We supply flying schools and clubs with small camera drones for training. Pupils crash them daily, so the schools want an eight-motor craft (an octocopter), delivered ready to fly, that can be repaired at the table.

1. Volume: 200 a year.
2. Cost: at most €120 a craft without the handset, with all tooling charged to the first year.
3. Size: inside a 210 mm circle with the propellers turning, and at most 65 mm high, to suit our cases.
4. Mass: at most 110 g ready to fly. Full lift at least 1.5 times the weight.
5. Payload: our stock video camera, 3.6 g and 0.8 W. Its barrel is 8.4 mm across and 6.4 mm long, its two boards are 14 × 12 mm, and it is 15 mm long without its 24 mm whip aerial. Its 120 degree view must stay clear.
6. Power: our stock single-cell packs, 3.7 V, 600 mAh, 30C, 40 × 25 × 8 mm, 16 g, with a 15 A A30 connector on one end. Rated input about 36 W. Flight time 0.06 h (3.6 minutes).
7. Knocks: landings at 50 g, and a thumb pressing on top with 10 N.
8. Set-up from a computer by USB Micro-B lead. Allow 35 N on the plug.
9. Used in the dry, indoors and out. It may lie in a parked car at 70 °C with the pack removed.
10. Pupils must be able to change propellers, motors and pack without tools or soldering.

We are a small product maker with hand assembly, a mill, a lathe, a sheet cutter and printers for resin and filament. Suppliers nearby do moulding, powder printing, sheet metal, composite routing, casting and circuit boards.

**Design reasoning**

## What the brief asks of the structure

A landing at 50 g sets the loads. A pair of motors with propellers weighs about 10.6 g, so it pulls on its mounting with 0.0106 × 50 × 9.81 = 5.2 N. The 16 g pack pulls down with 7.8 N. A craft of 88 g puts 43 N on its feet, or 11 N each if it lands flat. The USB plug adds 35 N on the floor under the board.

## Fitting eight rotors into 210 mm

| Choice | Option | At the brief's limits | Result |
|---|---|---|---|
| Rotors | Ring of eight 55 mm propellers | Fills the 210 mm circle with 4 mm between tips; eight arms | Loses |
| | Two motors in line on each of four arms | Two 20 mm cans, two ledges and a lead bend make it about 66 mm high | Loses |
| | Two motors side by side, one up and one down | 189 mm across, 55.5 mm high | Chosen |
| Motors | Brushless | Eight controllers at perhaps €8 take half the cost aim | Loses |
| | Brushed, 8.5 × 20 mm | One transistor each | Chosen |
| Structure | Moulded | €6,000 of moulds is €30 a craft | Loses |
| | Routed composite plate | Needs separate sleeves, hull and legs | Loses |
| | Nylon powder print | An open frame fills half a litre of powder bed | Loses |
| | Filament print | No tooling; arms, hull and legs in one piece | Chosen |

The four stations lie 67 mm from the centre and the two shafts of a pair are 11 mm apart. The cans overlap in height by 6 mm, which is where the height is saved. In plan every disc clears the hull by at least 6 mm, so the wash falls beside it. The discs of a pair overlap over about three quarters of their area, which costs some lift.

Both rotors of an arm turn the same way and neighbouring arms alternate. Yaw torque balances four against four.

## Motor torque and current

A motor gives 0.87 mN m per ampere above 0.11 A idle. Hover is estimated at 1 A, which is 0.77 mN m. The motor is rated at 0.9 mN m (1.2 A), and the controller's limit of 1.85 A gives 1.5 mN m. There is no gearing: the propeller is pressed 4.6 mm onto the 1 mm shaft, which runs in two bronze bushes.

The pack's connector carries 15 A, so the controller has to hold all eight motors to 14 A together, by firmware that is not part of this design yet. At that limit the lift is estimated at 175 g.

## A sleeve that grips without screws

Each can is pressed into a printed sleeve of 11.6 mm outside diameter. The bore is drilled to 8.4 H9, because a printed bore is not accurate enough for a press fit. That leaves 0.06 to 0.1 mm of interference, and a 1.2 mm slit lets the sleeve spring open. The push-in force is estimated at 12 to 19 N, low enough for a hand, but the other hand must hold the sleeve: with 19 N on it, the longer rail alone would see 24 × 19 / 5.2 = 88 MPa and break.

A lower motor hangs mouth down. In a 50 g landing it pulls with 0.0053 × 50 × 9.81 = 2.6 N, well under the grip. A ledge with a 6.8 mm opening sits under both the can's rim and its end plug, so pushing on a propeller does not drive the plug out. An open notch at the back end lets a motor go in and out with its plug on.

## Arms and legs

Each arm is two rails, 2.3 mm thick and 6 mm high, set wide apart at the hull, closing toward the sleeves and tied by two struts. They are thin because they stand in the upper rotors' wash. If the longer rail took the whole 5.2 N at 46 mm from the hull, the stress would be 239 N mm / 9.8 mm³ = 24 MPa, against about 35 MPa for ABS. The rails rise by up to 24 degrees, so with flat layers at most a sixth of that stress pulls the layers apart.

The feet stand at x = ±26.5 and y = ±35 mm, each on two oval braces of 3.7 × 5.2 mm. The shorter brace is the stiffer and takes most of the load; with all 11 N at 14 mm it sees about 21 MPa. The lower blades sweep about 5 mm above the feet.

## Pack below, electronics above

One floor, 1.2 mm thick, divides the hull. The pack lies under it between stops with 0.3 mm play and drops out downwards. Two rubber bands hold it: eight strands of 1.7 N at 45 degrees press it up with 9.6 N, against the 7.8 N of a landing. Straps would need a buckle. The bay was left open to save a door, but stones call for a cover after all.

Above the floor, the 26 × 58 mm flight board sits on foam between ribs. The USB lead is plugged in from above with the canopy off. The front pack stop runs across under that socket and stiffens the floor.

The lens barrel lies in a bore that is half in the frame and half in the canopy, so the camera drops in from above. The bore's mouth is 4.7 mm in radius and lies 1.3 mm ahead of the 1.5 mm radius glass. That clears atan(3.2 / 1.3) = 68 degrees to each side, and the lens needs 60.

## Pieces, materials and processes

| Piece | Material | Process | What it asks of the shape |
|---|---|---|---|
| Frame | ABS | Filament print, upright on supports; bores drilled | Upright bores, with a relief before each ledge for the drill |
| Canopy | ABS | Filament print, standing on its nose | Steep walls, vents that close in points |
| Flight board | FR4 | Four layers, bought assembled | All parts on top, because the underside lies on foam |
| Two pads | Adhesive foam | Cut from sheet | Flat outlines, 1 mm corners |
| Motors, propellers, camera, pack, plugs, bands | – | Bought | – |

PLA would print more easily, but it softens near 60 °C. ABS holds to about 100 °C.

## Leads

Each motor has a twisted pair of 28 AWG leads, woven under one strut and over the other. That relieves the pair and keeps it above the lower blades. The pairs are laid into open notches in the hull's rim, which the canopy shuts. They end in 2.5 A plugs pushed down onto the board. The battery leads are 18 AWG and pass through a window at the tail.

## Assembly and repair

1. Print the frame, drill and gauge its bores, and press in the motors.
2. Stick down the pads, then set in the board and the camera.
3. Weave the leads and push the plugs home.
4. Set on the canopy and hook its two bands over its pegs.
5. Press on the propellers, then fit and plug in the pack.

To change a motor, take off the canopy, pull the plug, unweave the leads and draw out the can. Spare motors must come with their plugs on.

## Check against the brief

| Target | Verdict |
|---|---|
| 200 a year | Met: 200 / 50 = four print sets a week, which leaves one printer 168 / 4 = 42 hours for each |
| €120 | Not costed. Served by brushed motors, printing without tooling, and bands instead of fasteners; bought pieces, prints and handwork must be added up before release |
| 210 mm circle, 65 mm high | Met without guards and cover: 189 and 55.5 mm |
| 110 g | Estimated at 88 g without guards, cover and stronger legs; to be tested by weighing, as the solid-printed frame may add a few grams |
| Lift 1.5 times weight | To be tested; estimate 175 / 88 = 2.0 |
| Camera's view | Missed at the edge: the nose clears 68 degrees a side against 60, but the tips of the front upper propellers reach in to atan(43 / 32) = 53 degrees from the lens's axis and show in the upper corners; those of the front lower ones reach in to 58 degrees. The camera and nose must move forward, by 10 mm to clear the tips (atan(43 / 23) = 62 degrees from the glass's rim) and further to clear the guards outside them |
| About 36 W | Met: 8 × 1.2 A × 3.7 V + 0.8 W = 36.3 W |
| 0.06 h flight | To be tested: hover at about 8.3 A uses 0.5 of 0.6 Ah at 88 g. If the current above idle grows with the weight, 110 g takes 8 × (0.11 + 0.89 × 110 / 88) + 0.22 = 10 A and drains the pack, so guards, cover and legs must add well under the 22 g left |
| 50 g landing | Missed on one foot: taking all 43 N would overload its braces, at 21 × 43 / 11 = 82 MPa. They must be four times as strong in bending. A flat landing works out, and is to be tested |
| 10 N thumb | To be tested on the 1 mm canopy |
| 35 N USB plug | To be tested: about 33 MPa in the rib under the floor if the floor is hinged at the walls, so little margin; the rib must be made deeper |
| 70 °C | To be tested: ABS stays solid, but the sleeves may lose grip |
| Repair without tools or solder | Layout met; hand forces to be tested |
| Delivered ready to fly | Open: flight firmware for stabilising, current limits and the stop on loss of radio must be supplied and proved on the craft before release |

Other weak spots follow from the layout. The propellers have no guards, which saves mass but can cut a pupil. Each pair needs a guard round its discs, in the 10 mm left inside the circle. The lower hubs stand 9.5 mm above the ground, so long grass will stop them. The reworked legs must lift them, by at most the 65 - 55.5 = 9.5 mm left in height, and the buyer must be asked whether pupils can take off from short grass or a mat. The pack's bands are 3.6 mm above the ground, and a stone can reach the cell and set it on fire. A stiff cover under the pack, borne by the hull and taken off by hand, must keep stones out but leave the battery plug in reach, as only pulling it cuts all power; the longer legs must leave room for it.

The model that follows has none of these changes yet, and all four steps hold up its release:

1. Add the guards and the cover, before anyone flies it.
2. Rework the legs and the nose, and deepen the rib under the USB socket.
3. Work out mass, size, arm stress, lift and flight time again, and add up the cost.
4. Supply the flight firmware and prove it on the craft.

design.py (build123d, millimetres) builds the pieces and their assembly, and ends with product, the parts list, where each made piece names the folder of its shop programs. Its other words: bodies: what moves as one, the first standing still; joins: how the copies of a body hold; joints: a tree, each at 0 in the pose drawn; cables: drawn only; order: each copy with the way it comes from, and how far; show: about six seconds of the product at work; in_place: wound, tied or threaded where it sits; yearly: how many are made in a year; spec: the ratings, loads, sizes and flows of such a product; drives: what moves each axis; tools: tool points with their payload; balances: it walks, flies, swims or balances; tolerances: datums, sizes and fits that matter, by piece.

FILE: design.py
"""A printed X8 micro drone with eight 8.5 mm brushed motors. The nose points to -y; +x is the craft's left."""

import functools
import math

from build123d import *


# ---- Rotor pattern
STATION_R, ARM_ANGLE, PAIR_PITCH = 67, 45, 11
CORNERS = {"front right": (-1, -1), "front left": (1, -1), "rear right": (-1, 1), "rear left": (1, 1)}
BLADE_ANGLES = {"front right": (88, 135), "front left": (175, 85), "rear right": (32, 172), "rear left": (123, 114)}  # upper, lower
UP = Vector(0, 0, 1)
ALONG = Vector(1, 0).rotate(Axis.Z, ARM_ANGLE)
ACROSS = ALONG.rotate(Axis.Z, 90)
UPPER = ALONG * STATION_R + ACROSS * PAIR_PITCH / 2
LOWER = ALONG * STATION_R - ACROSS * PAIR_PITCH / 2
UPPER_FACE, LOWER_FACE = 48.4, 14.6  # heights of the motors' faces

# ---- Sleeves
SLEEVE_D, SLEEVE_Z0, SLEEVE_Z1, SLEEVE_EDGE, SLEEVE_WAIST = 11.6, 24.4, 39, 0.6, 2
BORE_D, BORE_LEAD = 8.4, 0.3  # drilled to size after printing; the slit sleeve springs open by 0.1 on the can of an 8520 motor
RELIEF_D, RELIEF_H = 8.8, 0.8  # the drill runs out here, and its point stays off the ledge
THROAT_D = 7.6
LEDGE_D, LEDGE_T = 6.8, 0.8  # the ledge under can and end plug, which takes the push on a propeller
COLLAR_D, COLLAR_H = 10.2, 0.6
SLIT_W, NOTCH_W, NOTCH_H = 1.2, 1.8, 2.7

# ---- Arms and legs: centre lines on the rear left arm
END_RAIL = (Vector(7.3, 38.5, 15.3), Vector(42, 54, 32.5))
SIDE_RAIL = (Vector(14, 9.4, 15.7), Vector(52, 39.5, 32.3))
RAIL_T, RAIL_H, RAIL_BLEND = 2.3, 6, 2
STRUTS = [(0.79, 0.51), (0.32, 0.38)]  # shares of the end rail and of the side rail
STRUT_T, STRUT_H, STRUT_BLEND = 1.7, 4.2, 1
FOOT, FOOT_D, FOOT_H, FOOT_DOME, FOOT_EDGE = Vector(26.5, 35, 0), 4.8, 6.9, 2.3, 0.5
KNEE_Z, BRACE_ROOTS = 3.9, [Vector(7, 37.8, 16), Vector(15.3, 10.8, 14.5)]
BRACE_T, BRACE_H, KNEE_BLEND, BRACE_BLEND = 3.7, 5.2, 1.5, 1.2

# ---- Hull: y, half width
HULL = [(-44.5, 6.8), (-37, 10), (-29.5, 13.4), (-22, 16), (-12, 17.2), (0, 17.6), (10, 17.4), (18, 16.9), (26, 15.7), (34, 13.6), (42, 10.8)]
BELLY = [(-46, 12.6), (0, 10.3), (46, 12.6)]  # y, height
NOSE_Y, TAIL_Y, SEAM_Z = HULL[0][0], HULL[-1][0], 21
HULL_WALL, BILGE_R, CORNER_R = 1.4, 1.5, 2.5
FLOOR_Z, FLOOR_T = 14, 1.2
BAY_Y = -30.5  # the recess for the cell and its plug runs from here to the tail
FLOOR_WINDOWS = [(0, -6, 13, 14), (0, 11, 13, 12), (0, 26.5, 13, 7), (-3.5, 37.2, 9, 6.2)]  # x, y, width, length; the last passes the battery plug
LEAD_NOTCHES, LEAD_NOTCH_H = [(-27, 5), (19, 4)], 2.4  # in the rim: y, width
FIT = 0.3  # play of the canopy and of the board in the frame
RIB_T, RIB_LEAD = HULL_WALL, 0.4
FENCE_Y = 12.5  # ribs that guide the board and brace the wall behind the side rails
STOP_Z, STOP_RETURN, CELL_PLAY = 9.6, 4, 0.3  # stops round the cell's ends
SADDLE_L, CRADLE_Z, CAMERA_PLAY = 4.2, 18, 0.2  # the camera's seat
CELL_PEG_Y, CELL_PEG_Z, CELL_PEG_D = (-7, 7), 13.8, 2.2

# ---- Canopy: y, half width, shoulder, crown
CANOPY = [(-44.5, 5.9, 27.5, 28.2), (-37, 9.7, 27.1, 29.4), (-29.5, 13.4, 26.3, 29.7), (-22, 16, 25.5, 29.7), (-12, 17.2, 24.8, 29.5),
          (0, 17.6, 24.1, 29.2), (10, 17.4, 23.5, 28.5), (18, 16.9, 23, 27.7), (26, 15.7, 22.6, 26.5), (34, 13.6, 22.2, 24.8), (40.5, 11.2, 21.9, 22.7)]
CANOPY_END, CANOPY_WALL, SHOULDER_R = CANOPY[-1][0], 1, 2.2
BOSS_D, BOSS_T, NOSE_T, NOSE_EDGE = 11.4, 1, 2.8, 0.7
LIP_T, LIP_H, LIP_LEAD, LIP_SPANS = 1.2, 2.5, 0.5, [(NOSE_Y + SADDLE_L + FIT, -30), (29, 45)]  # lips that locate the canopy in the hull, from y to y
FIN = [(3, 0.7, 28.9), (10, 2.4, 29.9), (18, 3.6, 31), (26, 4, 32.1), (33, 3.6, 33.1), (40, 2.6, 34.1)]  # y, half width at the root, top
FIN_T, FIN_SINK = 1.1, 0.9
VENTS = [[(3.5, -22.6), (11.2, -11.8), (13.2, 4.7), (4.7, -2.4)], [(6.6, 8.1), (12.8, 16.3), (9.1, 27.6)], [(1.3, -38.2), (5.2, -41.3), (6.9, -35.9)]]
GRILLE_Y, GRILLE_SLOT, GRILLE_PITCH, GRILLE_COUNT, GRILLE_ANGLES = -29.5, (0.9, 2), 1.6, 8, (55, 100)
CHANNEL_X, CHANNEL_W, CHANNEL_DEPTH = 2.4, 2.4, 0.3  # the grille lies in a channel that runs from its round end down the right side
TAIL_NOTCH = (-5.5, 5, 2.5)  # x, width, depth
CANOPY_PEG_Y, CANOPY_PEG_Z, CANOPY_PEG_D = (-22.5, 22.5), 22.4, 2
PEG_HEAD, BAND_GAP = 0.9, 0.4
CANOPY_CORD, CELL_CORD = 0.8, 1.2  # the bands' cords as they lie, stretched

# ---- Motor, size 8520: its face lies on z = 0 and its shaft points up
CAN_D, CAN_L, CAN_WALL, CAN_FACE, CAN_EDGE = 8.5, 20, 0.35, 0.5, 0.3
CAN_HOLE_D, CAN_HOLE_R = 0.9, 2.9
SHAFT_D, SHAFT_OUT = 1, 5
TUBE_D, TUBE_L, BUSH_D, BUSH_L, RUNNING = 2.4, 15, 1.8, 1.5, 0.04
MAGNET_D, MAGNET_L, WINDING_D, AIR_GAP = 6, 13.5, 7.4, 0.2
WASHER_T, DISC_T, COMMUTATOR_D, COMMUTATOR_L = 0.3, 1, 1.8, 2.3
PLUG_L, PLUG_FLOOR, PLUG_WALL, BRUSH_T, BRUSH_W = 2.8, 0.9, 0.7, 0.1, 1
TERMINAL_R, PLUG_HOLE_R = 1.5, 2.2
SEATS = [(UPPER, SLEEVE_Z1 + COLLAR_H, UPPER_FACE - CAN_L, 1), (LOWER, SLEEVE_Z0, LOWER_FACE + CAN_L, -1)]  # axis, mouth, shoulder, way out

# ---- Propellers, 55 mm: radius, chord, twist
BLADE = [(1.2, 2.8, 38), (4, 4.8, 31), (8, 6.9, 26), (12, 7.8, 22), (16, 8, 19), (20, 7.4, 16), (23.5, 6.2, 14), (26, 4.3, 13), (27.3, 1.8, 12)]
BLADE_T, CAMBER, LOWER_CHORD = 0.55, 0.06, 0.88
HUB_D, HUB_L, SHORT_HUB_L, HUB_GAP, HUB_BORE = 4, 6.7, 4.7, 0.4, 0.98
UPPER_BLADE_Z, LOWER_BLADE_Z = 2.9, -1.7

# ---- Equipment
BOARD_W, BOARD_L, BOARD_T, BOARD_R = 26, 58, 0.8, 3
BOARD_Y, BOARD_MIDDLE = 2, 1  # the board's origin in the craft, and its outline's middle behind that
BOARD_FRONT, BOARD_BACK = BOARD_Y + BOARD_MIDDLE - BOARD_L / 2, BOARD_Y + BOARD_MIDDLE + BOARD_L / 2
BOARD_PAD, BOARD_PAD_Y, CAMERA_PAD, PAD_R = (24, 48, 2), -3.5, (10, 3.6, 2), 1  # the board's pad reaches under every socket
BOARD_Z = FLOOR_Z + BOARD_PAD[2]
BOARD_TOP = BOARD_Z + BOARD_T
SOCKET_X, SOCKET_Y0, SOCKET_PITCH = 9.1, -17, 7.2  # on the board
MOTOR_SOCKETS = {(arm, deck): Vector(sx * SOCKET_X, SOCKET_Y0 + SOCKET_PITCH * (1.5 + sy * (1.5 if deck == "upper" else 0.5)))
                 for arm, (sx, sy) in CORNERS.items() for deck in ("upper", "lower")}
CAMERA_SOCKET, USB_SOCKET, USB_WINDOW = Vector(8.2, -24.2), Vector(-6.2, -24), (8.6, 3.4)  # the window in the pad clears the USB socket's legs
BATTERY_X, BATTERY_HOLE_Y, BATTERY_PITCH, BATTERY_HOLE_D = -3.5, 24, 4.8, 1.6
SOCKET, SOCKET_WALL, SOCKET_FLOOR, MATED_H = (4.5, 4.2, 1.4), 0.5, 0.25, 1.65  # Molex Pico-EZmate 78171-0002 with 78172-0002
POLE_PITCH, POLE_Z, PLUG_GRIP = 1.2, 0.95, 0.04
CAMERA_W, CAMERA_H, CAMERA_L, LENS_D, LENS_L, LENS_MOUNT, GLASS_D, GLASS_T = 14, 12, 15, 8.4, 6.4, 2.5, 3, 0.6
MOUNT_W, CAMERA_BOARD_T, WHIP_D, WHIP_L = 9.4, 1, 1.1, 24
LENS_BORE = LENS_D + 2 * CAMERA_PLAY  # half in the frame and half in the canopy; its mouth clears 120 degrees from the glass's rim
CAMERA_Y = NOSE_Y + BOSS_T + FIT
SENSOR_Y, CAMERA_BACK = CAMERA_Y + LENS_L + LENS_MOUNT, CAMERA_Y + CAMERA_L
CELL_W, CELL_L, CELL_T, CELL_R, CELL_Y = 25, 40, 8, 2.5, 0  # pouch cell 802540
CELL_Z = FLOOR_Z - FLOOR_T - CELL_T
HEAD, HEAD_Z, HEAD_PITCH, PLUG_OUT, PLUG_IN = (7, 6, 3.2), 2.9, 3.2, 6, 4  # A30 connector
HEAD_Y = CELL_Y + CELL_L / 2 + HEAD[1]
LEAD_D, LEAD_BEND, LEAD_LAY, BATTERY_LEAD_D, BATTERY_BEND = 0.7, 2.8, 10, 1.8, 5.5  # 28 AWG and 18 AWG

ON_Z, UNDER_Z = (Align.CENTER, Align.CENTER, Align.MIN), (Align.CENTER, Align.CENTER, Align.MAX)
FAR = 4 * STATION_R


def between(rows, y, column=1):
    """A column of a table of rows at any y, on the parabola through the three nearest rows."""
    near = sorted(rows, key=lambda row: abs(row[0] - y))[:3]
    return sum(a[column] * math.prod((y - b[0]) / (a[0] - b[0]) for b in near if b is not a) for a in near)


def station(y):
    """The plane across the hull at y; its own x and y are the craft's x and z."""
    return Plane.XZ.offset(-y)


def flip(point, corner):
    """A point of the rear left arm, on any arm."""
    return Vector(point.X * corner[0], point.Y * corner[1], point.Z)


# ================================================================ Frame
def spar(a, b, thick, high, oval=False):
    """A bar from a to b whose section stands upright: round-edged, or oval."""
    way = Vector(b.X - a.X, b.Y - a.Y, 0)
    with BuildPart() as bar:
        with BuildSketch(Plane(a, x_dir=way.rotate(Axis.Z, 90), z_dir=way)):
            if oval:
                Ellipse(thick / 2, high / 2)
            else:
                SlotOverall(high, thick, rotation=90)
        extrude(amount=(b - a).length, dir=(b - a).normalized())
    return bar.part


def peg(y, z, d, cord):
    """A peg for a rubber band, on the left side; its head stands half a cord proud."""
    skin, neck = between(HULL, y), BAND_GAP + cord + 0.1
    with BuildPart() as pin:
        with BuildSketch(Plane.YZ.offset(skin - HULL_WALL)):
            with Locations((y, z)):
                Circle(d / 2)
        extrude(amount=HULL_WALL + neck)
        with BuildSketch(Plane.YZ.offset(skin + neck)):
            with Locations((y, z)):
                Circle((d + cord) / 2)
        extrude(amount=PEG_HEAD)
    return pin.part


def hull_plan(inset=0, nose=NOSE_Y, tail=TAIL_Y):
    """The hull's outline from above, or with an inset that of the room in it."""
    ys = [nose, *(y for y, _ in HULL[1:-1]), tail]
    side = [(between(HULL, y) - inset * math.hypot(1, between(HULL, y + 0.5) - between(HULL, y - 0.5)), y) for y in ys]
    with BuildSketch() as plan:
        with BuildLine():
            left, right = Spline(side), Spline([(-x, y) for x, y in side])
            Line(left @ 0, right @ 0)
            Line(left @ 1, right @ 1)
        make_face()
        fillet(plan.vertices(), max(CORNER_R - inset, FIT))
    return plan.sketch


def arm():
    """The rear left arm: twin slit sleeves on two rails and two struts."""
    with BuildPart() as limb:
        with BuildSketch(Plane.XY.offset(SLEEVE_Z0 - RAIL_BLEND)) as pair:
            with Locations(UPPER, LOWER):
                Circle(SLEEVE_D / 2)
            fillet(pair.vertices().filter_by(lambda v: (Vector(v) - ALONG * STATION_R).length < SLEEVE_D / 4), SLEEVE_WAIST)
        extrude(amount=SLEEVE_Z1 - SLEEVE_Z0 + RAIL_BLEND)
        fillet(limb.edges().group_by(Axis.Z)[-1], SLEEVE_EDGE)
        for rail in (END_RAIL, SIDE_RAIL):
            add(spar(*rail, RAIL_T, RAIL_H))
            fillet(limb.edges(Select.NEW), RAIL_BLEND)
        for shares in STRUTS:
            add(spar(*(a + (b - a) * share for (a, b), share in zip((END_RAIL, SIDE_RAIL), shares)), STRUT_T, STRUT_H, oval=True))
            fillet(limb.edges(Select.NEW), STRUT_BLEND)
        with Locations(Location(ALONG * STATION_R + UP * SLEEVE_Z0, ARM_ANGLE)):
            Box(SLEEVE_D + 2, PAIR_PITCH + SLEEVE_D + 2, 2 * RAIL_BLEND, align=UNDER_Z, mode=Mode.SUBTRACT)
        chamfer(limb.edges().filter_by_position(Axis.Z, SLEEVE_Z0 - 0.01, SLEEVE_Z0 + 0.01).filter_by(Plane.XY), BORE_LEAD)
        with Locations(UPPER + UP * SLEEVE_Z1):
            Cylinder(COLLAR_D / 2, 2 * COLLAR_H)
        # Motor seats: lead-in, bore, relief, ledge, throat and slit
        for place, mouth, seat, out in SEATS:
            far, relief = mouth - out * CAN_L, seat + out * RELIEF_H
            with BuildSketch(Plane(place, x_dir=ALONG, z_dir=-ACROSS)):
                Polygon((0, mouth), (BORE_D / 2 + BORE_LEAD, mouth), (BORE_D / 2, mouth - out * BORE_LEAD), (BORE_D / 2, relief),
                        (RELIEF_D / 2, relief), (RELIEF_D / 2, seat), (LEDGE_D / 2, seat), (LEDGE_D / 2, seat - out * LEDGE_T),
                        (THROAT_D / 2, seat - out * (LEDGE_T + THROAT_D - LEDGE_D)), (THROAT_D / 2, far), (0, far), align=None)
            revolve(axis=Axis(place, UP), mode=Mode.SUBTRACT)
            with Locations(Location(place + ALONG * SLEEVE_D / 2 + UP * SLEEVE_Z1, ARM_ANGLE)):
                Box(SLEEVE_D / 2, SLIT_W, SLEEVE_Z1, mode=Mode.SUBTRACT)
        # Open notches for the leads: a motor goes in and comes out with its plug on
        for place, rim in ((UPPER, SLEEVE_Z0), (LOWER, SLEEVE_Z1)):
            with Locations(Location(place - ALONG * SLEEVE_D / 2 + UP * rim, ARM_ANGLE)):
                Box(SLEEVE_D / 2, NOTCH_W, 2 * NOTCH_H, mode=Mode.SUBTRACT)
    return limb.part


def leg():
    """The rear left leg: a foot on two braces."""
    braces = [spar(FOOT + UP * KNEE_Z, root, BRACE_T, BRACE_H, oval=True) for root in BRACE_ROOTS]
    with BuildPart() as limb:
        with Locations(FOOT):
            Cylinder(FOOT_D / 2, FOOT_H, align=ON_Z)
        fillet(limb.edges().sort_by(Axis.Z)[-1], FOOT_DOME)
        add(braces[0] + braces[1])
        fillet(limb.edges(Select.NEW), KNEE_BLEND)
        chamfer(limb.edges().sort_by(Axis.Z)[0], FOOT_EDGE)
    return limb.part


def slab(x0, y0, y1):
    """A strip of the hull's plan, from x0 out into the left wall."""
    with BuildSketch() as strip:
        with Locations((x0, y0)):
            Rectangle(FAR, y1 - y0, align=Align.MIN)
        add(hull_plan(HULL_WALL / 2), mode=Mode.INTERSECT)
    return strip.sketch


def pocket(width, y0, y1, top):
    """The room for a piece that is set in from above, with a lead-in round its mouth."""
    with BuildPart() as room:
        with BuildSketch(Plane.XY.offset(FLOOR_Z)):
            with Locations((0, (y0 + y1) / 2)):
                Rectangle(width, y1 - y0)
        extrude(amount=top - FLOOR_Z - RIB_LEAD)
        extrude(room.faces().sort_by(Axis.Z)[-1], amount=RIB_LEAD, taper=-45)
    return room.part


def camera_cradle():
    """The left half of a bulkhead whose pocket takes the camera's two boards, and whose back stops the flight board."""
    with BuildPart() as cradle:
        with BuildSketch(Plane.XY.offset(FLOOR_Z)):
            add(slab(0, CAMERA_BACK + CAMERA_PLAY, BOARD_FRONT - FIT))
            add(slab(MOUNT_W / 2 + FIT, SENSOR_Y - CAMERA_PLAY - RIB_T, SENSOR_Y))
            with Locations((0, SENSOR_Y)):
                Rectangle(CAMERA_W / 2 + CAMERA_PLAY + RIB_T, CAMERA_BACK + CAMERA_PLAY - SENSOR_Y, align=Align.MIN)
        extrude(amount=CRADLE_Z - FLOOR_Z)
        add(pocket(CAMERA_W + 2 * CAMERA_PLAY, SENSOR_Y - CAMERA_PLAY, CAMERA_BACK + CAMERA_PLAY, CRADLE_Z), mode=Mode.SUBTRACT)
        add(pocket(BOARD_W + 2 * FIT, BOARD_FRONT - FIT, BOARD_BACK + FIT, CRADLE_Z), mode=Mode.SUBTRACT)
    return cradle.part


def board_fences():
    """The left half of the ribs beside and behind the flight board."""
    with BuildPart() as fences:
        with BuildSketch(Plane.XY.offset(FLOOR_Z)):
            for y in (-FENCE_Y, FENCE_Y):
                add(slab(0, y - RIB_T, y + RIB_T))
            add(slab(0, BOARD_BACK + FIT, BOARD_BACK + FIT + RIB_T))
        extrude(amount=BOARD_TOP - FLOOR_Z)
        add(pocket(BOARD_W + 2 * FIT, BOARD_FRONT - FIT, BOARD_BACK + FIT, BOARD_TOP), mode=Mode.SUBTRACT)
    return fences.part


def cell_stops():
    """The left half of two ribs across the bay, which turn round the cell's corners."""
    x, y = CELL_W / 2 + CELL_PLAY, CELL_L / 2 + CELL_PLAY
    with BuildPart() as stops:
        with BuildSketch(Plane.XY.offset(STOP_Z)):
            with Locations((0, CELL_Y)):
                Rectangle(x + RIB_T, 2 * (y + RIB_T), align=(Align.MIN, Align.CENTER))
                Rectangle(FAR, 2 * (y - STOP_RETURN), mode=Mode.SUBTRACT)
        extrude(amount=FLOOR_Z - FLOOR_T - STOP_Z)
        with BuildSketch(Plane.XY.offset(FLOOR_Z - FLOOR_T)):
            with Locations((0, CELL_Y)):
                Rectangle(2 * x, 2 * y)
        extrude(amount=-FAR, mode=Mode.SUBTRACT)
        with BuildSketch(Plane.XY.offset(STOP_Z + FIT)):
            with Locations((0, CELL_Y)):
                Rectangle(2 * x, 2 * y)
        extrude(amount=-FIT, taper=-45, mode=Mode.SUBTRACT)
    return stops.part


@functools.cache
def make_frame():
    rear_arm, rear_leg = arm(), leg()
    room, land = hull_plan(HULL_WALL, NOSE_Y + SADDLE_L, TAIL_Y - HULL_WALL), hull_plan(-RAIL_BLEND, NOSE_Y - RAIL_BLEND, TAIL_Y + RAIL_BLEND)
    with BuildPart() as half:
        with BuildSketch():
            add(hull_plan())
        extrude(amount=SEAM_Z + 2 * RAIL_BLEND)
        with BuildSketch(Plane.YZ):
            with BuildLine():
                belly = ThreePointArc(BELLY)
                Polyline(belly @ 0, (BELLY[0][0], 0), (BELLY[-1][0], 0), belly @ 1)
            make_face()
        extrude(amount=FAR, both=True, mode=Mode.SUBTRACT)
        fillet(half.faces().sort_by(Axis.Z)[0].edges(), BILGE_R)
        split(bisect_by=Plane.YZ)
        add([rear_arm, rear_arm.mirror(Plane.XZ)])
        fillet(half.edges(Select.NEW), RAIL_BLEND)
        add([rear_leg, rear_leg.mirror(Plane.XZ)])
        fillet(half.edges(Select.NEW).filter_by(lambda edge: abs(edge.center().Y) > (BRACE_ROOTS[0].Y + BRACE_ROOTS[1].Y) / 2), BRACE_BLEND)
        add([peg(y, CELL_PEG_Z, CELL_PEG_D, CELL_CORD) for y in CELL_PEG_Y])
        # The canopy's seat, the equipment room, and the cell's bay under its floor
        with BuildPart(mode=Mode.SUBTRACT):
            with BuildSketch(Plane.XY.offset(SEAM_Z)):
                add(land)
            extrude(amount=SEAM_Z)
            with BuildSketch(Plane.XY.offset(FLOOR_Z)):
                add(room)
            extrude(amount=SEAM_Z)
            with BuildSketch():
                add(room)
                with Locations((0, BAY_Y)):
                    Rectangle(FAR, FAR, align=(Align.CENTER, Align.MIN), mode=Mode.INTERSECT)
            extrude(amount=FLOOR_Z - FLOOR_T)
            # Notches in the rim: the motor leads are laid in from above, and the canopy shuts them in
            for y, width in LEAD_NOTCHES:
                with BuildSketch(Plane.YZ.offset(between(HULL, y) - HULL_WALL / 2)):
                    with Locations((y, SEAM_Z)):
                        RectangleRounded(width, 2 * LEAD_NOTCH_H, LEAD_NOTCH_H / 2)
                extrude(amount=RAIL_BLEND, both=True)
            # The recess for the canopy's nose boss, and the saddle for the lens barrel
            with Locations(Plane((0, NOSE_Y, SEAM_Z), z_dir=(0, 1, 0))):
                Cylinder(BOSS_D / 2 + FIT, 2 * (BOSS_T + FIT))
                Cylinder(LENS_BORE / 2, 2 * (SADDLE_L + FIT))
        add([camera_cradle(), board_fences(), cell_stops()])
    with BuildPart() as frame:
        add([half.part, half.part.mirror(Plane.YZ)])
        with BuildSketch(Plane.XY.offset(FLOOR_Z)):
            for x, y, width, length in FLOOR_WINDOWS:
                with Locations((x, y)):
                    RectangleRounded(width, length, CORNER_R)
        extrude(amount=-FLOOR_T, mode=Mode.SUBTRACT)
    return frame.part


# ================================================================ Canopy
def canopy_body(inset):
    """The canopy's solid form down to below the seam, or with an inset the room inside it."""
    with BuildPart() as form:
        for y, half, shoulder, crown in CANOPY:
            half, shoulder, keel = half - inset, shoulder - inset * 0.7, SEAM_Z - 2 * SHOULDER_R
            with BuildSketch(station(y)) as rib:
                with BuildLine():
                    Polyline((-half, shoulder), (-half, keel), (half, keel), (half, shoulder))
                    ThreePointArc((half, shoulder), (0, crown - inset), (-half, shoulder))
                make_face()
                fillet(rib.vertices().group_by(Axis.Y)[-1], SHOULDER_R - inset)
        loft()
    return form.part


def fin():
    """The swept fin, whose hollow flanks run out into the crown."""
    with BuildPart() as blade:
        for y, root, top in FIN:
            deck, tip = between(CANOPY, y, 3) - FIN_SINK, FIN_T / 2 * min(1, root / 2)
            with BuildSketch(station(y)):
                with BuildLine():
                    Line((-root, deck), (root, deck))
                    for side in (1, -1):
                        Bezier((side * root, deck), (side * (tip + (root - tip) * 0.2), deck + (top - deck) * 0.3), (side * tip, top - tip))
                    ThreePointArc((tip, top - tip), (0, top), (-tip, top - tip))
                make_face()
        loft()
    return blade.part


def lips(body):
    """Two lips at the nose and one round the tail, which drop inside the hull's wall; their roots fill out to the canopy's skin."""
    outer, inner = (hull_plan(inset, NOSE_Y, TAIL_Y - inset) for inset in (HULL_WALL + FIT, HULL_WALL + FIT + LIP_T))
    with BuildPart() as lip:
        with BuildSketch(Plane.XY.offset(SEAM_Z)):
            add(outer)
        extrude(amount=-LIP_H)
        chamfer(lip.faces().sort_by(Axis.Z)[0].edges(), LIP_LEAD)
        add(body.split(Plane.XY.offset(SEAM_Z)))
        with BuildSketch():
            add(inner)
        extrude(amount=FAR, mode=Mode.SUBTRACT)
        with BuildSketch(Plane.YZ):
            for y0, y1 in LIP_SPANS:
                with Locations(((y0 + y1) / 2, SEAM_Z)):
                    Rectangle(y1 - y0, 2 * LIP_H)
            chamfer(vertices().group_by(Axis.Y)[0], LIP_H - LIP_LEAD)
        extrude(amount=FAR, both=True, mode=Mode.INTERSECT)
    return lip.part


@functools.cache
def make_canopy():
    body = canopy_body(0)
    room = canopy_body(CANOPY_WALL).split(station(NOSE_Y + NOSE_T), Keep.BOTTOM).split(station(CANOPY_END - CANOPY_WALL), Keep.TOP)
    pegs = [peg(y, CANOPY_PEG_Z, CANOPY_PEG_D, CANOPY_CORD) for y in CANOPY_PEG_Y]
    with BuildPart() as channel:
        with BuildSketch():
            with Locations((CHANNEL_X - STATION_R / 2, GRILLE_Y)):
                SlotOverall(STATION_R, CHANNEL_W)
        extrude(amount=FAR)
        add(canopy_body(CHANNEL_DEPTH), mode=Mode.SUBTRACT)
    with BuildPart() as canopy:
        add(body)
        chamfer(canopy.faces().sort_by(Axis.Y)[0].edges().filter_by(lambda edge: edge.center().Z > SEAM_Z - SHOULDER_R), NOSE_EDGE)
        add([fin(), *pegs, *(left.mirror(Plane.YZ) for left in pegs)])
        add(room, mode=Mode.SUBTRACT)
        split(bisect_by=Plane.XY.offset(SEAM_Z))
        add(lips(body))
        add(channel.part, mode=Mode.SUBTRACT)
        # The nose boss; behind it the upper half of its bore holds the lens barrel down in the frame's saddle
        with Locations(Plane((0, NOSE_Y, SEAM_Z), z_dir=(0, 1, 0))):
            Cylinder(BOSS_D / 2, BOSS_T, align=ON_Z)
            Cylinder(LENS_BORE / 2, NOSE_T, align=ON_Z, mode=Mode.SUBTRACT)
            Cone(LENS_BORE / 2 + BORE_LEAD, LENS_BORE / 2, BORE_LEAD, align=ON_Z, mode=Mode.SUBTRACT)
        # Vents, the grille over the transmitter, and the notch beside the fin
        with BuildSketch(Plane.XY.offset(SEAM_Z - LIP_H)):
            for vent in VENTS:
                Polygon(*vent, align=None)
            mirror(about=Plane.YZ)
            with Locations(*(((0.5 - k) * GRILLE_PITCH, GRILLE_Y) for k in range(GRILLE_COUNT))):
                Rectangle(*GRILLE_SLOT)
            with Locations((TAIL_NOTCH[0], CANOPY_END)):
                RectangleRounded(TAIL_NOTCH[1], 2 * TAIL_NOTCH[2], 1.5)
        extrude(amount=SEAM_Z, mode=Mode.SUBTRACT)
        with Locations((SHOULDER_R - between(CANOPY, GRILLE_Y), GRILLE_Y, between(CANOPY, GRILLE_Y, 2) - SHOULDER_R + CANOPY_WALL / 2)):
            with Locations(*(Rot(0, -angle, 0) for angle in GRILLE_ANGLES)):
                Box(*GRILLE_SLOT, 2 * SHOULDER_R, align=ON_Z, mode=Mode.SUBTRACT)
    return canopy.part


# ================================================================ Motor: one bought unit
def ring(outer, inner, top, length):
    with BuildPart() as part:
        with BuildSketch(Plane.XY.offset(top)):
            Circle(outer / 2)
            Circle(inner / 2, mode=Mode.SUBTRACT)
        extrude(amount=-length)
    return part.part


def make_motor_can():
    """The drawn steel can with its bearing tube."""
    with BuildPart() as can:
        Cylinder(CAN_D / 2, CAN_L, align=UNDER_Z)
        fillet(can.edges().sort_by(Axis.Z)[-1], CAN_EDGE)
        with Locations((0, 0, -CAN_FACE)):
            Cylinder(CAN_D / 2 - CAN_WALL, CAN_L, align=UNDER_Z, mode=Mode.SUBTRACT)
        Cylinder(TUBE_D / 2, TUBE_L, align=UNDER_Z)
        Hole(BUSH_D / 2)
        with PolarLocations(CAN_HOLE_R, 2):
            Hole(CAN_HOLE_D / 2, CAN_FACE)
    return can.part


def make_motor_magnet():
    return ring(MAGNET_D, TUBE_D, MAGNET_L - TUBE_L, MAGNET_L)


def make_motor_bush():
    return ring(BUSH_D, SHAFT_D + RUNNING, 0, BUSH_L)


def make_motor_end_plug():
    """The plastic plug with its two brushes; the shaft's tip runs on its floor."""
    inside = CAN_D / 2 - CAN_WALL
    with BuildPart() as plug:
        with Locations((0, 0, -CAN_L)):
            Cylinder(inside, PLUG_L, align=ON_Z)
        with Locations((0, 0, PLUG_FLOOR - CAN_L)):
            Cylinder(inside - PLUG_WALL, PLUG_L, align=ON_Z, mode=Mode.SUBTRACT)
        with BuildSketch(Plane.XY.offset(PLUG_L - CAN_L)):
            with PolarLocations(COMMUTATOR_D / 2 + RUNNING / 2, 2):
                with Locations((0, -SHAFT_D / 2)):
                    Rectangle(BRUSH_T, inside - PLUG_WALL + SHAFT_D / 2, align=Align.MIN)
        extrude(amount=-BRUSH_W)
        with Locations((0, PLUG_HOLE_R, -CAN_L)):
            Cylinder(CAN_HOLE_D / 2, PLUG_FLOOR, align=ON_Z, mode=Mode.SUBTRACT)
    return plug.part


def make_motor_shaft():
    with BuildPart() as shaft:
        with Locations((0, 0, SHAFT_OUT)):
            Cylinder(SHAFT_D / 2, SHAFT_OUT + CAN_L - PLUG_FLOOR - RUNNING, align=UNDER_Z)
        chamfer(shaft.edges().filter_by(GeomType.CIRCLE), SHAFT_D / 10)
    return shaft.part


def make_motor_washer():
    return ring(TUBE_D, SHAFT_D, -TUBE_L - RUNNING, WASHER_T - RUNNING)


def make_motor_commutator():
    with BuildPart() as hub:
        with Locations((0, 0, -TUBE_L - WASHER_T)):
            Cylinder(MAGNET_D / 2 + AIR_GAP, DISC_T, align=UNDER_Z)
            Cylinder(COMMUTATOR_D / 2, DISC_T + COMMUTATOR_L, align=UNDER_Z)
            Hole(SHAFT_D / 2)
    return hub.part


def make_motor_winding():
    return ring(WINDING_D, MAGNET_D + 2 * AIR_GAP, MAGNET_L - TUBE_L, MAGNET_L + WASHER_T + DISC_T)


# ================================================================ Propellers
def make_propeller(hand, lower):
    """hand 1 turns anticlockwise from above. The hub's end toward the motor lies on z = 0; every blade's cambered face is up."""
    with BuildPart() as blade:
        for r, chord, twist in BLADE:
            chord *= LOWER_CHORD if lower else 1
            rise, thick = CAMBER * chord, BLADE_T * (1.3 - r / 40)
            with BuildSketch(Plane((r, 0, LOWER_BLADE_Z if lower else UPPER_BLADE_Z), x_dir=Vector(0, 1, 0).rotate(Axis.X, hand * twist), z_dir=(1, 0, 0))):
                with BuildLine():
                    top = ThreePointArc((-chord / 2, 0.1), (0, rise + thick / 2), (chord / 2, 0.1))
                    under = ThreePointArc((-chord / 2, -0.1), (0, rise - thick / 2), (chord / 2, -0.1))
                    Line(top @ 0, under @ 0)
                    Line(top @ 1, under @ 1)
                make_face()
        loft()
    with BuildPart() as prop:
        if lower:
            Cylinder(HUB_D / 2, SHORT_HUB_L, align=UNDER_Z)
            fillet(prop.edges().sort_by(Axis.Z)[0], HUB_D / 8)
        else:
            Cylinder(HUB_D / 2, HUB_L, align=ON_Z)
            fillet(prop.edges().sort_by(Axis.Z)[-1], HUB_D * 0.45)
        with PolarLocations(0, 2):
            add(blade.part)
        Cylinder(HUB_BORE / 2, 2 * (SHAFT_OUT - HUB_GAP), mode=Mode.SUBTRACT)
    return prop.part


# ================================================================ Equipment
def socket_places():
    """The nine two-pole sockets on the board: the motors' face outward along its sides, the camera's faces inward."""
    return [*(Location(at, 0 if at.X > 0 else 180) for at in MOTOR_SOCKETS.values()), Location(CAMERA_SOCKET, 180)]


def make_flight_board():
    with BuildPart() as board:
        with BuildSketch():
            with Locations((0, BOARD_MIDDLE)):
                RectangleRounded(BOARD_W, BOARD_L, BOARD_R)
            with Locations((BATTERY_X, BATTERY_HOLE_Y)):
                with GridLocations(BATTERY_PITCH, 0, 2, 1):
                    Circle(BATTERY_HOLE_D / 2, mode=Mode.SUBTRACT)
        extrude(amount=BOARD_T)
    return board.part


PAD_WINDOW = (USB_SOCKET.X, USB_SOCKET.Y - BOARD_PAD_Y, *USB_WINDOW)


def pad(width, length, thick, windows=()):
    with BuildPart() as foam:
        with BuildSketch():
            RectangleRounded(width, length, PAD_R)
            for x, y, *size in windows:
                with Locations((x, y)):
                    RectangleRounded(*size, PAD_R, mode=Mode.SUBTRACT)
        extrude(amount=thick)
    return foam.part


def make_board_pad():
    return pad(*BOARD_PAD, [PAD_WINDOW])


def make_camera_pad():
    return pad(*CAMERA_PAD)


def plug_section(grip):
    """A plug from above: its neck keys it, and passes the leads out toward +x."""
    with BuildSketch() as section:
        Rectangle(SOCKET[0] - 2 * SOCKET_WALL + grip, SOCKET[1] - 2 * SOCKET_WALL + grip)
        Rectangle(SOCKET[0] / 2, 2 * POLE_PITCH, align=(Align.MIN, Align.CENTER))
    return section.sketch


def make_socket():
    with BuildPart() as socket:
        Box(*SOCKET, align=ON_Z)
        with BuildSketch(Plane.XY.offset(SOCKET_FLOOR)):
            add(plug_section(0))
        extrude(amount=SOCKET[2], mode=Mode.SUBTRACT)
    return socket.part


def make_plug():
    with BuildPart() as plug:
        with BuildSketch(Plane.XY.offset(SOCKET_FLOOR)):
            add(plug_section(PLUG_GRIP))
        extrude(amount=MATED_H - SOCKET_FLOOR)
        chamfer(plug.faces().sort_by(Axis.Z)[0].edges(), SOCKET_FLOOR)
    return plug.part


def make_camera():
    """Lens barrel, lens mount, sensor board, transmitter shield, transmitter board and whip aerial, from y = 0 back."""
    with BuildPart() as camera:
        with BuildSketch(station(0)):
            Circle(LENS_D / 2)
        extrude(amount=-LENS_L)
        chamfer(camera.edges().sort_by(Axis.Y)[0], BORE_LEAD)
        y, board = LENS_L, (CAMERA_W, CAMERA_H, CAMERA_BOARD_T)
        for width, height, depth in ((MOUNT_W, MOUNT_W, LENS_MOUNT), board, (CAMERA_W - 2, CAMERA_H - 2, CAMERA_BACK - SENSOR_Y - 2 * CAMERA_BOARD_T), board):
            with BuildSketch(station(y)):
                RectangleRounded(width, height, 0.8)
            extrude(amount=-depth)
            y += depth
        with BuildSketch(station(CAMERA_L)):
            with Locations((0, CAMERA_H / 2 - WHIP_D)):
                Circle(WHIP_D / 2)
        extrude(amount=-WHIP_L)
        with BuildSketch(station(0)):
            Circle(GLASS_D / 2)
        extrude(amount=-GLASS_T, mode=Mode.SUBTRACT)
    return camera.part


def make_camera_lens():
    with BuildPart() as glass:
        with BuildSketch(station(0)):
            Circle(GLASS_D / 2)
        extrude(amount=-GLASS_T)
    return glass.part


def a30_section(grip):
    """The tongue of an A30 plug, keyed by its two chamfers."""
    with BuildSketch() as section:
        Rectangle(HEAD[0] - 1 + grip, HEAD[2] - 1 + grip)
        chamfer(section.vertices().group_by(Axis.X)[0], 0.6)
    return section.sketch


def make_cell():
    with BuildPart() as cell:
        with BuildSketch(station(-CELL_L / 2)):
            RectangleRounded(CELL_W, CELL_T, CELL_R, align=(Align.CENTER, Align.MIN))
        extrude(amount=-CELL_L)
        fillet(cell.faces().sort_by(Axis.Y)[0].edges(), 1)
    return cell.part


def make_pack_head():
    """The pack's plastic head, with its mouth on y = 0 and a way in for each pole."""
    with BuildPart() as head:
        Box(*HEAD, align=(Align.CENTER, Align.MAX, Align.CENTER))
        with BuildSketch(station(0)):
            add(a30_section(0))
        extrude(amount=PLUG_IN, mode=Mode.SUBTRACT)
        with BuildSketch(station(0)):
            with GridLocations(HEAD_PITCH, 0, 2, 1):
                Circle(BATTERY_LEAD_D / 2 + 0.1)
        extrude(amount=HEAD[1], mode=Mode.SUBTRACT)
    return head.part


def make_battery_plug():
    with BuildPart() as plug:
        Box(HEAD[0], PLUG_OUT, HEAD[2], align=(Align.CENTER, Align.MIN, Align.CENTER))
        chamfer(plug.edges().filter_by(Axis.Y), 0.4)
        with BuildSketch(station(0)):
            add(a30_section(PLUG_GRIP))
        extrude(amount=PLUG_IN)
    return plug.part


def make_band(y, z, d, cord, round_cell):
    """A rubber band from a left peg under the cell, or with its strands drawn together under the belly, to the right peg; centred on y = 0."""
    r = cord / 2
    x, loop = between(HULL, y) + BAND_GAP + r, d / 2 + r
    if round_cell:
        corner = CELL_W / 2 - CELL_R + (CELL_R + r) * math.tan(math.radians(22.5))
        turns, bends = [(x, loop, CELL_Z - r + x - corner), (corner, loop, CELL_Z - r), (0, loop, CELL_Z - r)], [BILGE_R + r, CELL_R + r]
    else:
        apart, under = r * 1.05, between(BELLY, abs(y) - cord) - r
        turns, bends = [(x, apart, under), (0, apart, under)], [BILGE_R + r]
    reach = Vector(turns[0]) - (x, 0, z)
    wrap = math.degrees(math.atan2(reach.Y, reach.Z) - math.acos(loop / reach.length))
    on_peg = [Vector(x, 0, z) + (UP * loop).rotate(Axis.X, -wrap * share) for share in (0, 0.5, 1)]
    with BuildPart() as quarter:
        with BuildLine() as path:
            ThreePointArc(on_peg)
            FilletPolyline(on_peg[-1], *turns, radius=bends)
        with BuildSketch(Plane(on_peg[0], z_dir=(0, 1, 0))):
            Circle(r)
        sweep(path=path.wire())
    with BuildPart() as band:
        add(quarter.part)
        mirror(about=Plane.XZ)
        mirror(about=Plane.YZ)
    return band.part


# ================================================================ Places and leads
ROTORS = list(MOTOR_SOCKETS)  # (arm, deck), in the order of the motors' copies
ON_BOARD = Pos(0, BOARD_Y, BOARD_TOP)


def hand(arm):
    """Both rotors of an arm turn the same way from above, and are mixed as one rotor of a quad; neighbouring arms alternate."""
    return math.prod(CORNERS[arm])


def motor_face(arm, deck):
    return flip(UPPER + UP * UPPER_FACE if deck == "upper" else LOWER + UP * LOWER_FACE, CORNERS[arm])


def motor_place(arm, deck):
    return Location(motor_face(arm, deck), (0 if deck == "upper" else 180, 0, -ARM_ANGLE * hand(arm)))


def propeller_place(arm, deck):
    return Location(motor_face(arm, deck) + UP * (HUB_GAP if deck == "upper" else -HUB_GAP), BLADE_ANGLES[arm][deck == "lower"])


def sampled(corners, radius, step=1.2):
    """Points and directions along a line with rounded corners."""
    path = FilletPolyline(*corners, radius=radius).wire()
    count = round(path.length / step)
    return [(path @ (k / count), path % (k / count)) for k in range(count + 1)]


def cable(points, d, colour):
    return {"d": d, "finish": f"{colour} plastic", "through": [["frame", [round(v, 2) for v in at], [round(v, 3) for v in way]] for at, way in points]}


def twisted(corners, radius, side, poles, colours, straight=(7, 4)):
    """Two leads that start side by side along "side", wind round each other and spread to a plug's poles."""
    line, sides = sampled(corners, radius), []
    for _, way in line:
        side = (side - way * side.dot(way)).normalized()
        sides.append(side)
    first, last = straight[0], len(line) - 1 - straight[1]
    run = (line[1][0] - line[0][0]).length * (last - first)
    twist = 360 * round(run / LEAD_LAY) + math.degrees(math.atan2(side.cross(poles).dot(line[-1][1]), side.dot(poles)))
    leads = []
    for pole, colour in zip((1, -1), colours):
        points = []
        for k, ((at, way), side) in enumerate(zip(line, sides)):
            share, spread = min(max((k - first) / (last - first), 0), 1), max(k - last, 0) / straight[1]
            points.append(at + side.rotate(Axis((0, 0, 0), way), twist * share) * pole * (LEAD_D * 1.05 * (1 - spread) + POLE_PITCH * spread) / 2)
        ways = [line[0][1], *((b - a).normalized() for a, b in zip(points, points[2:])), line[-1][1]]
        leads.append(cable(zip(points, ways), LEAD_D, colour))
    return leads


# Lead routes on the rear left arm, from the motor's end plug over the inner strut.
# Each pair is woven under one strut and over the other, which relieves it and keeps it above the lower blades
EXIT_Z = {"upper": SLEEVE_Z0 + 1.7, "lower": SLEEVE_Z1 - 1.3}
ROUTES = {"upper": [UPPER + ALONG * TERMINAL_R + UP * (UPPER_FACE - CAN_L), UPPER + ALONG * TERMINAL_R + UP * EXIT_Z["upper"], UPPER - ALONG * 6.5 + UP * EXIT_Z["upper"],
                    Vector(33, 42, 23.7), Vector(23.4, 33.2, 25)],
          "lower": [LOWER + ALONG * TERMINAL_R + UP * (LOWER_FACE + CAN_L), LOWER + ALONG * TERMINAL_R + UP * EXIT_Z["lower"], LOWER - ALONG * 9.5 + UP * EXIT_Z["lower"],
                    Vector(35.2, 36.7, 22.3), Vector(24.3, 29, 25.3)]}
BENDS = {"upper": [2.2, 4, 6, 3.5], "lower": [2.2, 3.5, 4, 3.5]}
# On through the notch in the rim, front and rear: a point outside the wall and one inside
ENTRIES = {(-1, "upper"): [Vector(16.2, 29.3, 20.4), Vector(10, 27.6, 19.4)], (-1, "lower"): [Vector(17.6, 27.6, 19.3), Vector(11.9, 24.8, 20.4)],
           (1, "upper"): [Vector(21, 20.4, 20.6), Vector(12, 19.6, 19.3)], (1, "lower"): [Vector(22.4, 18.8, 19.3), Vector(14, 18, 20.2)]}
ALONG_WALL = {"upper": (3.7, 0.2), "lower": (SOCKET_PITCH, 3.8)}  # run and rise before a plug: the farther pair passes over the nearer one


def pole_place(socket, way):
    """The middle of the face where the leads leave a plug."""
    return socket + (way * SOCKET[0] / 2, BOARD_Y, BOARD_TOP + POLE_Z)


def motor_leads(arm, deck):
    sx, sy = CORNERS[arm]
    plug = pole_place(MOTOR_SOCKETS[arm, deck], sx)
    turn = plug + (sx * (LEAD_BEND + 0.05), 0, 0)
    run, rise = ALONG_WALL[deck]
    corners = [*(flip(at, (sx, sy)) for at in ROUTES[deck] + ENTRIES[sy, deck]), turn + (0, sy * run, rise), turn, plug]
    clockwise = (hand(arm) < 0) == (deck == "upper")  # seen from the motor's shaft end
    bends = BENDS[deck] + [LEAD_BEND] * (len(corners) - 2 - len(BENDS[deck]))
    return twisted(corners, bends, flip(ACROSS, (sx, sy)), Vector(0, -sx, 0), ("red", "blue") if clockwise else ("white", "black"))


def other_leads():
    leads = []
    for pole, colour in ((-1, "red"), (1, "black")):
        end = pole_place(CAMERA_SOCKET, -1) - (0, pole * POLE_PITCH / 2, 0)
        start = Vector(end.X - LEAD_BEND - 0.1, CAMERA_BACK, end.Z + 2 * LEAD_BEND + 0.8 - pole * POLE_PITCH / 2)
        leads.append(cable(sampled([start, Vector(start.X, end.Y, start.Z), Vector(start.X, end.Y, end.Z), end], LEAD_BEND), LEAD_D, colour))
        start, end = Vector(BATTERY_X + pole * HEAD_PITCH / 2, HEAD_Y + PLUG_OUT, CELL_Z + HEAD_Z), Vector(BATTERY_X + pole * BATTERY_PITCH / 2, BOARD_Y + BATTERY_HOLE_Y, BOARD_TOP)
        back, top = start.Y + BATTERY_BEND + 0.1, BOARD_TOP + BATTERY_BEND + 0.1
        leads.append(cable(sampled([start, (start.X, back, start.Z), (start.X, back, top), (end.X, end.Y, top), end], BATTERY_BEND, 2), BATTERY_LEAD_D, colour))
        tab = Vector(start.X, CELL_Y + CELL_L / 2, start.Z)
        leads.append(cable([(tab, (0, 1, 0)), (tab + (0, HEAD[1] - PLUG_IN, 0), (0, 1, 0))], BATTERY_LEAD_D, colour))
    return leads

if __name__ == "__main__":
    can, magnet, bush, end_plug = make_motor_can(), make_motor_magnet(), make_motor_bush(), make_motor_end_plug()
    shaft, washer, commutator, winding = make_motor_shaft(), make_motor_washer(), make_motor_commutator(), make_motor_winding()
    socket, plug, cell_band = make_socket(), make_plug(), make_band(CELL_PEG_Y[1], CELL_PEG_Z, CELL_PEG_D, CELL_CORD, True)
    motors = [motor_place(*rotor) for rotor in ROTORS]
    assembly = Compound(children=[
        Location() * make_frame(),  # Frame-1
        Location() * make_canopy(),  # Canopy-1
        *[place * can for place in motors],  # Motor can
        *[place * magnet for place in motors],  # Motor magnet
        *[place * Pos(0, 0, z) * bush for place in motors for z in (0, BUSH_L - TUBE_L)],  # Motor bush
        *[place * end_plug for place in motors],  # Motor end plug
        *[place * shaft for place in motors],  # Motor shaft
        *[place * washer for place in motors],  # Motor thrust washer
        *[place * commutator for place in motors],  # Motor commutator
        *[place * winding for place in motors],  # Motor winding
        propeller_place("front right", "upper") * make_propeller(1, False),  # Front upper propeller CCW-1
        propeller_place("front right", "lower") * make_propeller(1, True),  # Front lower propeller CCW-1
        propeller_place("front left", "upper") * make_propeller(-1, False),  # Front upper propeller CW-1
        propeller_place("front left", "lower") * make_propeller(-1, True),  # Front lower propeller CW-1
        propeller_place("rear right", "upper") * make_propeller(-1, False),  # Rear upper propeller CW-1
        propeller_place("rear right", "lower") * make_propeller(-1, True),  # Rear lower propeller CW-1
        propeller_place("rear left", "upper") * make_propeller(1, False),  # Rear upper propeller CCW-1
        propeller_place("rear left", "lower") * make_propeller(1, True),  # Rear lower propeller CCW-1
        Pos(0, BOARD_Y + BOARD_PAD_Y, FLOOR_Z) * make_board_pad(),  # Board pad-1
        Pos(0, BOARD_Y, BOARD_Z) * make_flight_board(),  # Flight board-1
        *[ON_BOARD * place * socket for place in socket_places()],  # Socket
        *[ON_BOARD * place * plug for place in socket_places()],  # Plug
        Pos(0, (SENSOR_Y + CAMERA_BACK) / 2, FLOOR_Z) * make_camera_pad(),  # Camera pad-1
        Pos(0, CAMERA_Y, SEAM_Z) * make_camera(),  # Camera-1
        Pos(0, CAMERA_Y, SEAM_Z) * make_camera_lens(),  # Camera lens-1
        Pos(0, CELL_Y, CELL_Z) * make_cell(),  # Cell-1
        Pos(BATTERY_X, HEAD_Y, CELL_Z + HEAD_Z) * make_pack_head(),  # Pack head-1
        Pos(BATTERY_X, HEAD_Y, CELL_Z + HEAD_Z) * make_battery_plug(),  # Battery plug-1
        Pos(0, CANOPY_PEG_Y[0], 0) * make_band(CANOPY_PEG_Y[0], CANOPY_PEG_Z, CANOPY_PEG_D, CANOPY_CORD, False),  # Front canopy band-1
        Pos(0, CANOPY_PEG_Y[1], 0) * make_band(CANOPY_PEG_Y[1], CANOPY_PEG_Z, CANOPY_PEG_D, CANOPY_CORD, False),  # Rear canopy band-1
        *[Pos(0, y, 0) * cell_band for y in CELL_PEG_Y],  # Cell band
    ])

MOTOR, CAMERA = "coreless brushed motor 8520, 3.7 V 1.2 A 40000 rpm", "micro camera with 5.8 GHz 25 mW transmitter, 2.5 to 5.5 V 0.8 W"
PACK = "lithium polymer cell 802540, 3.7 V 600 mAh 30C, with A30 head"
NUMBERS, SOCKETS = range(1, len(ROTORS) + 1), range(1, len(ROTORS) + 2)
AXES = [f"{arm} {deck} rotor" for arm, deck in ROTORS]
PROPELLERS = [f"{arm.split()[0].title()} {deck} propeller {'CCW' if hand(arm) > 0 else 'CW'}" for arm, deck in ROTORS]
PROPELLER_FINISH = {"Front upper": "clear", "Front lower": "black plastic", "Rear upper": "white plastic", "Rear lower": "white plastic"}
CANOPY_BANDS = ["Front canopy band", "Rear canopy band"]


def turning(n):
    return [f"Motor {part}-{n}" for part in ("shaft", "thrust washer", "commutator", "winding")]


def whole_motor(n):
    return [*(f"Motor {part}-{n}" for part in ("can", "magnet", "end plug")), f"Motor bush-{2 * n - 1}", f"Motor bush-{2 * n}", *turning(n)]


def outward(deck):
    return [0, 0, 1 if deck == "upper" else -1]


def spin(turn, slower=lambda arm: False):
    for axis, (arm, _) in zip(AXES, ROTORS):
        spun[axis] = spun.get(axis, 0) + hand(arm) * turn * (0.75 if slower(arm) else 1)
    return dict(spun)


spun = {}
product = {
    "name": "Printed eight-motor micro drone",
    "yearly": 200,
    "pieces": {
        "Frame": {"folder": "frame", "material": "ABS", "finish": "#8fdc3c plastic"},
        "Canopy": {"folder": "canopy", "material": "ABS", "finish": "black plastic"},
        "Flight board": {"folder": "flight_board", "material": "FR4", "finish": "green plastic"},
        "Board pad": {"folder": "board_pad", "material": "foam", "finish": "dark grey plastic"},
        "Camera pad": {"folder": "camera_pad", "material": "foam", "finish": "dark grey plastic"},
        "Motor can": {"bought": MOTOR, "material": "steel", "finish": "chrome", "grams": 1.7},
        "Motor magnet": {"bought": MOTOR, "material": "neodymium", "finish": "nickel", "grams": 2.3},
        "Motor bush": {"bought": MOTOR, "material": "sintered bronze", "finish": "brass", "grams": 0.02},
        "Motor end plug": {"bought": MOTOR, "material": "PA6", "finish": "white plastic", "grams": 0.1},
        "Motor shaft": {"bought": MOTOR, "material": "stainless steel 420", "finish": "stainless steel", "grams": 0.15},
        "Motor thrust washer": {"bought": MOTOR, "material": "PTFE", "finish": "white plastic", "grams": 0.01},
        "Motor commutator": {"bought": MOTOR, "material": "bakelite", "finish": "black plastic", "grams": 0.06},
        "Motor winding": {"bought": MOTOR, "material": "copper", "finish": "copper", "grams": 0.64},
        **{name: {"bought": f"two-blade micro propeller 55 mm, 1 mm bore, {name.split()[-1]}{', short hub' if 'lower' in name else ''}", "material": "PP",
                  "finish": PROPELLER_FINISH[name.split(" propeller")[0]], "grams": 0.3} for name in PROPELLERS},
        "Socket": {"bought": "Pico-EZmate header 78171-0002, 2 poles 1.2 mm, 2.5 A", "material": "PA6", "finish": "black plastic", "grams": 0.03},
        "Plug": {"bought": "Pico-EZmate plug 78172-0002 with crimps for 28 AWG, 2 poles 1.2 mm, 2.5 A", "material": "PA6", "finish": "black plastic", "grams": 0.03},
        "Camera": {"bought": CAMERA, "finish": "black plastic", "grams": 3.59},
        "Camera lens": {"bought": CAMERA, "material": "glass", "finish": "clear", "grams": 0.01},
        "Cell": {"bought": PACK, "finish": "dark grey plastic", "grams": 15.5},
        "Pack head": {"bought": PACK, "material": "PA6", "finish": "black plastic", "grams": 0.5},
        "Battery plug": {"bought": "A30 battery plug 15 A", "material": "PA6", "finish": "black plastic", "grams": 0.5},
        **{name: {"bought": "rubber band, 20 mm ring, 0.8 mm cord", "material": "rubber", "finish": "black rubber", "grams": 0.07} for name in CANOPY_BANDS},
        "Cell band": {"bought": "rubber band, 20 mm ring, 1.5 mm cord", "material": "rubber", "finish": "black rubber", "grams": 0.12},
    },
    "bodies": {"frame": ["Frame-1"], **{axis: [*turning(n), f"{prop}-1"] for n, axis, prop in zip(NUMBERS, AXES, PROPELLERS)}},
    "joins": [
        *([f"Motor can-{n}", "Frame-1", "press"] for n in NUMBERS),  # the slit sleeve grips as a spring, against its ledge
        *([f"{prop}-1", f"Motor shaft-{n}", "press"] for n, prop in zip(NUMBERS, PROPELLERS)),
        # The pads are double-sided foam tape and bring their own adhesive
        ["Board pad-1", "Frame-1", "glue"], ["Flight board-1", "Board pad-1", "glue"],
        ["Camera pad-1", "Frame-1", "glue"], ["Camera-1", "Camera pad-1", "glue"],
        *([f"Socket-{n}", "Flight board-1", "solder"] for n in SOCKETS),
        ["Pack head-1", "Cell-1", "glue"],  # sold soldered to the cell's tabs and bonded to its end
        # Plugs are held by their contacts and friction bumps, and pull out by hand
        *([f"Plug-{n}", f"Socket-{n}", "press"] for n in SOCKETS),
        ["Battery plug-1", "Pack head-1", "press"],
        # The bands are not knotted: each is stretched from 63 mm round to over 100 and hooked over two pegs
        # The canopy's pull 0.5 N a strand; the cell's 1.7 N, which presses it up between its stops with 9.6 N, 60 times its weight.
        *([f"{band}-1", held, "tie"] for band in CANOPY_BANDS for held in ("Canopy-1", "Frame-1")),
        *([f"Cell band-{n}", held, "tie"] for n in (1, 2) for held in ("Cell-1", "Frame-1")),
    ],
    "tolerances": {"Frame": {"features": [{"at": list(flip(place + UP * (mouth + seat) / 2, corner)), "d": BORE_D, "size": "H9"}  # the motor bores, gauged with pins
                                          for place, mouth, seat, _ in SEATS for corner in CORNERS.values()]}},
    "joints": [{"name": axis, "type": "hinge", "on": "frame", "moves": axis, "at": list(motor_face(*rotor)), "axis": [0, 0, 1]} for axis, rotor in zip(AXES, ROTORS)],
    # 0.87 mN m an ampere over 0.11 A idle: rated at 1.2 A, peak at the controller's limit of 1.85 A; the speed is the unloaded one.
    "drives": [{"joint": axis, "by": [f"Motor can-{n}", f"Motor shaft-{n}"], "rated": 0.0009, "peak": 0.0015, "speed": 240000, "brake": False} for n, axis in zip(NUMBERS, AXES)],
    "tools": [{"on": "Camera-1", "at": [0, NOSE_Y, SEAM_Z], "payload_kg": 0.0036}],
    "balances": True,  # a flying craft: it hovers on 1 A a motor, and gives about 175 g of thrust at the limit of 14 A, by estimate
    # VBAT, 3.7 V from the cell (600 mAh, 18 A; it is taken off and charged on a charger of its own): A30 plug (15 A), two 18 AWG leads to J10,
    #   20 A fuse F1, then the board's inner planes; 9.5 A to the motors at their rating, 14 A at the controller's limit, 0.22 A to the camera.
    # VLOGIC: from the cell through 0.5 A fuse F2 and Q10, or 4.7 V from the set-up socket J11 (canopy off) through D11. USB feeds neither cell nor motors.
    #   TVS array U6, beside J11, guards its two data lines and its supply pin.
    # +3V0, 3.0 V from regulator U4: 60 mA to controller U1, gyroscope and accelerometer U2, receiver U3 and amplifiers U7 to U14. U1 reads the cell's voltage.
    # Guard U5 turns off the regulator, and with it motors and camera, when the cell has stood under 3.1 V for some seconds;
    #   while the craft is armed U1 holds the regulator on, so that the sag of a climb cannot drop it.
    # Motors 1 to 8: low-side switches Q1 to Q8 (5 A, 20 A in pulses), 2 A flyback diodes, 20 milliohm shunts,
    #   amplifiers U7 to U14 (gain 50: 1 V an ampere at U1's converter, up to 2.9 A),
    #   sockets J1 to J8 (2.5 A), a twisted pair of 28 AWG each. Unlimited, a motor would take 2.2 A at full throttle and 6 A when jammed;
    #   U1 reads every motor's current in each pulse, holds a motor to 1.85 A and all eight to 14 A, and stops one that is jammed. No brakes, encoders or fans.
    # Camera and transmitter: low-side switch Q9, worked by U1 and off without it, socket J9, a red and a black lead.
    # Receiver: filter balun FL1 and chip aerial AE1 at the board's tail, 35 mm from the video whip and square to it.
    # Stop: pull-downs keep the gates off at power-up, and pulling the battery plug cuts everything.
    # Stabilising, the current limits, disarming and the stop on loss of radio are the work of flight firmware, which is loaded
    #   through J11 with boot button SW1 held, or through the pads on the board's top; its code is no part of this design
    "cables": [*(lead for rotor in ROTORS for lead in motor_leads(*rotor)), *other_leads()],
    "order": [
        {"put": ["Frame-1"]},
        *({"put": whole_motor(n), "from": outward(deck), "travel": 15} for n, (_, deck) in zip(NUMBERS, ROTORS)),
        {"put": ["Board pad-1", "Camera pad-1"], "from": [0, 0, 1], "travel": 30},
        {"group": "board", "steps": [{"put": ["Flight board-1"]}, {"put": [f"Socket-{n}" for n in SOCKETS], "from": [0, 0, 1], "travel": 10}]},
        {"put": ["@board"], "from": [0, 0, 1], "travel": 40},  # with its firmware loaded, down between the ribs
        {"put": ["Camera-1", "Camera lens-1"], "from": [0, 0, 1], "travel": 40},
        # The motors' leads are now woven through the arms and laid into the notches in the rim.
        {"put": [f"Plug-{n}" for n in SOCKETS], "from": [0, 0, 1], "travel": 15},
        {"put": ["Canopy-1"], "from": [0, 0, 1], "travel": 40},
        {"put": ["Front canopy band-1", "Rear canopy band-1"], "in_place": "tied"},  # hooked on
        *({"put": [f"{prop}-1"], "from": outward(deck), "travel": 15} for prop, (_, deck) in zip(PROPELLERS, ROTORS)),
        {"put": ["Cell-1", "Pack head-1"], "from": [0, 0, -1], "travel": 20},
        {"put": ["Cell band-1", "Cell band-2"], "in_place": "tied"},  # hooked on
        {"put": ["Battery plug-1"], "path": [[0, PLUG_IN + 1, 0], [0, 0, -15]]},  # it came with the board, on its leads, down through the tail window
    ],
    "show": [
        {"move": spin(360), "seconds": 1},
        {"move": spin(1440), "seconds": 1.2, "steady": True},
        {"move": spin(1440, lambda arm: "front" in arm), "seconds": 1, "steady": True},
        {"move": spin(1440, lambda arm: "left" in arm), "seconds": 1, "steady": True},
        {"move": spin(1440, lambda arm: hand(arm) > 0), "seconds": 1, "steady": True},
        {"move": spin(360), "seconds": 1},
    ],
    "spec": {"grams": 88,
             "size": [None, None, 55.5], "volts": 3.7, "watts": 36, "run_hours": 0.06,
             "loads": [{"on": "Frame-1", "newtons": 5, "way": [0, 0, -1], "at": list(UPPER + UP * SLEEVE_Z1)},  # an arm's two motors in a landing at 50 g
                       {"on": "Canopy-1", "newtons": 10, "way": [0, 0, -1], "at": [0, 0, between(CANOPY, 0, 3)]},  # a thumb
                       {"on": "Frame-1", "newtons": 35, "way": [0, 0, -1], "at": [USB_SOCKET.X, BOARD_Y + USB_SOCKET.Y, FLOOR_Z]}]},  # the most that a USB Micro-B plug takes
}
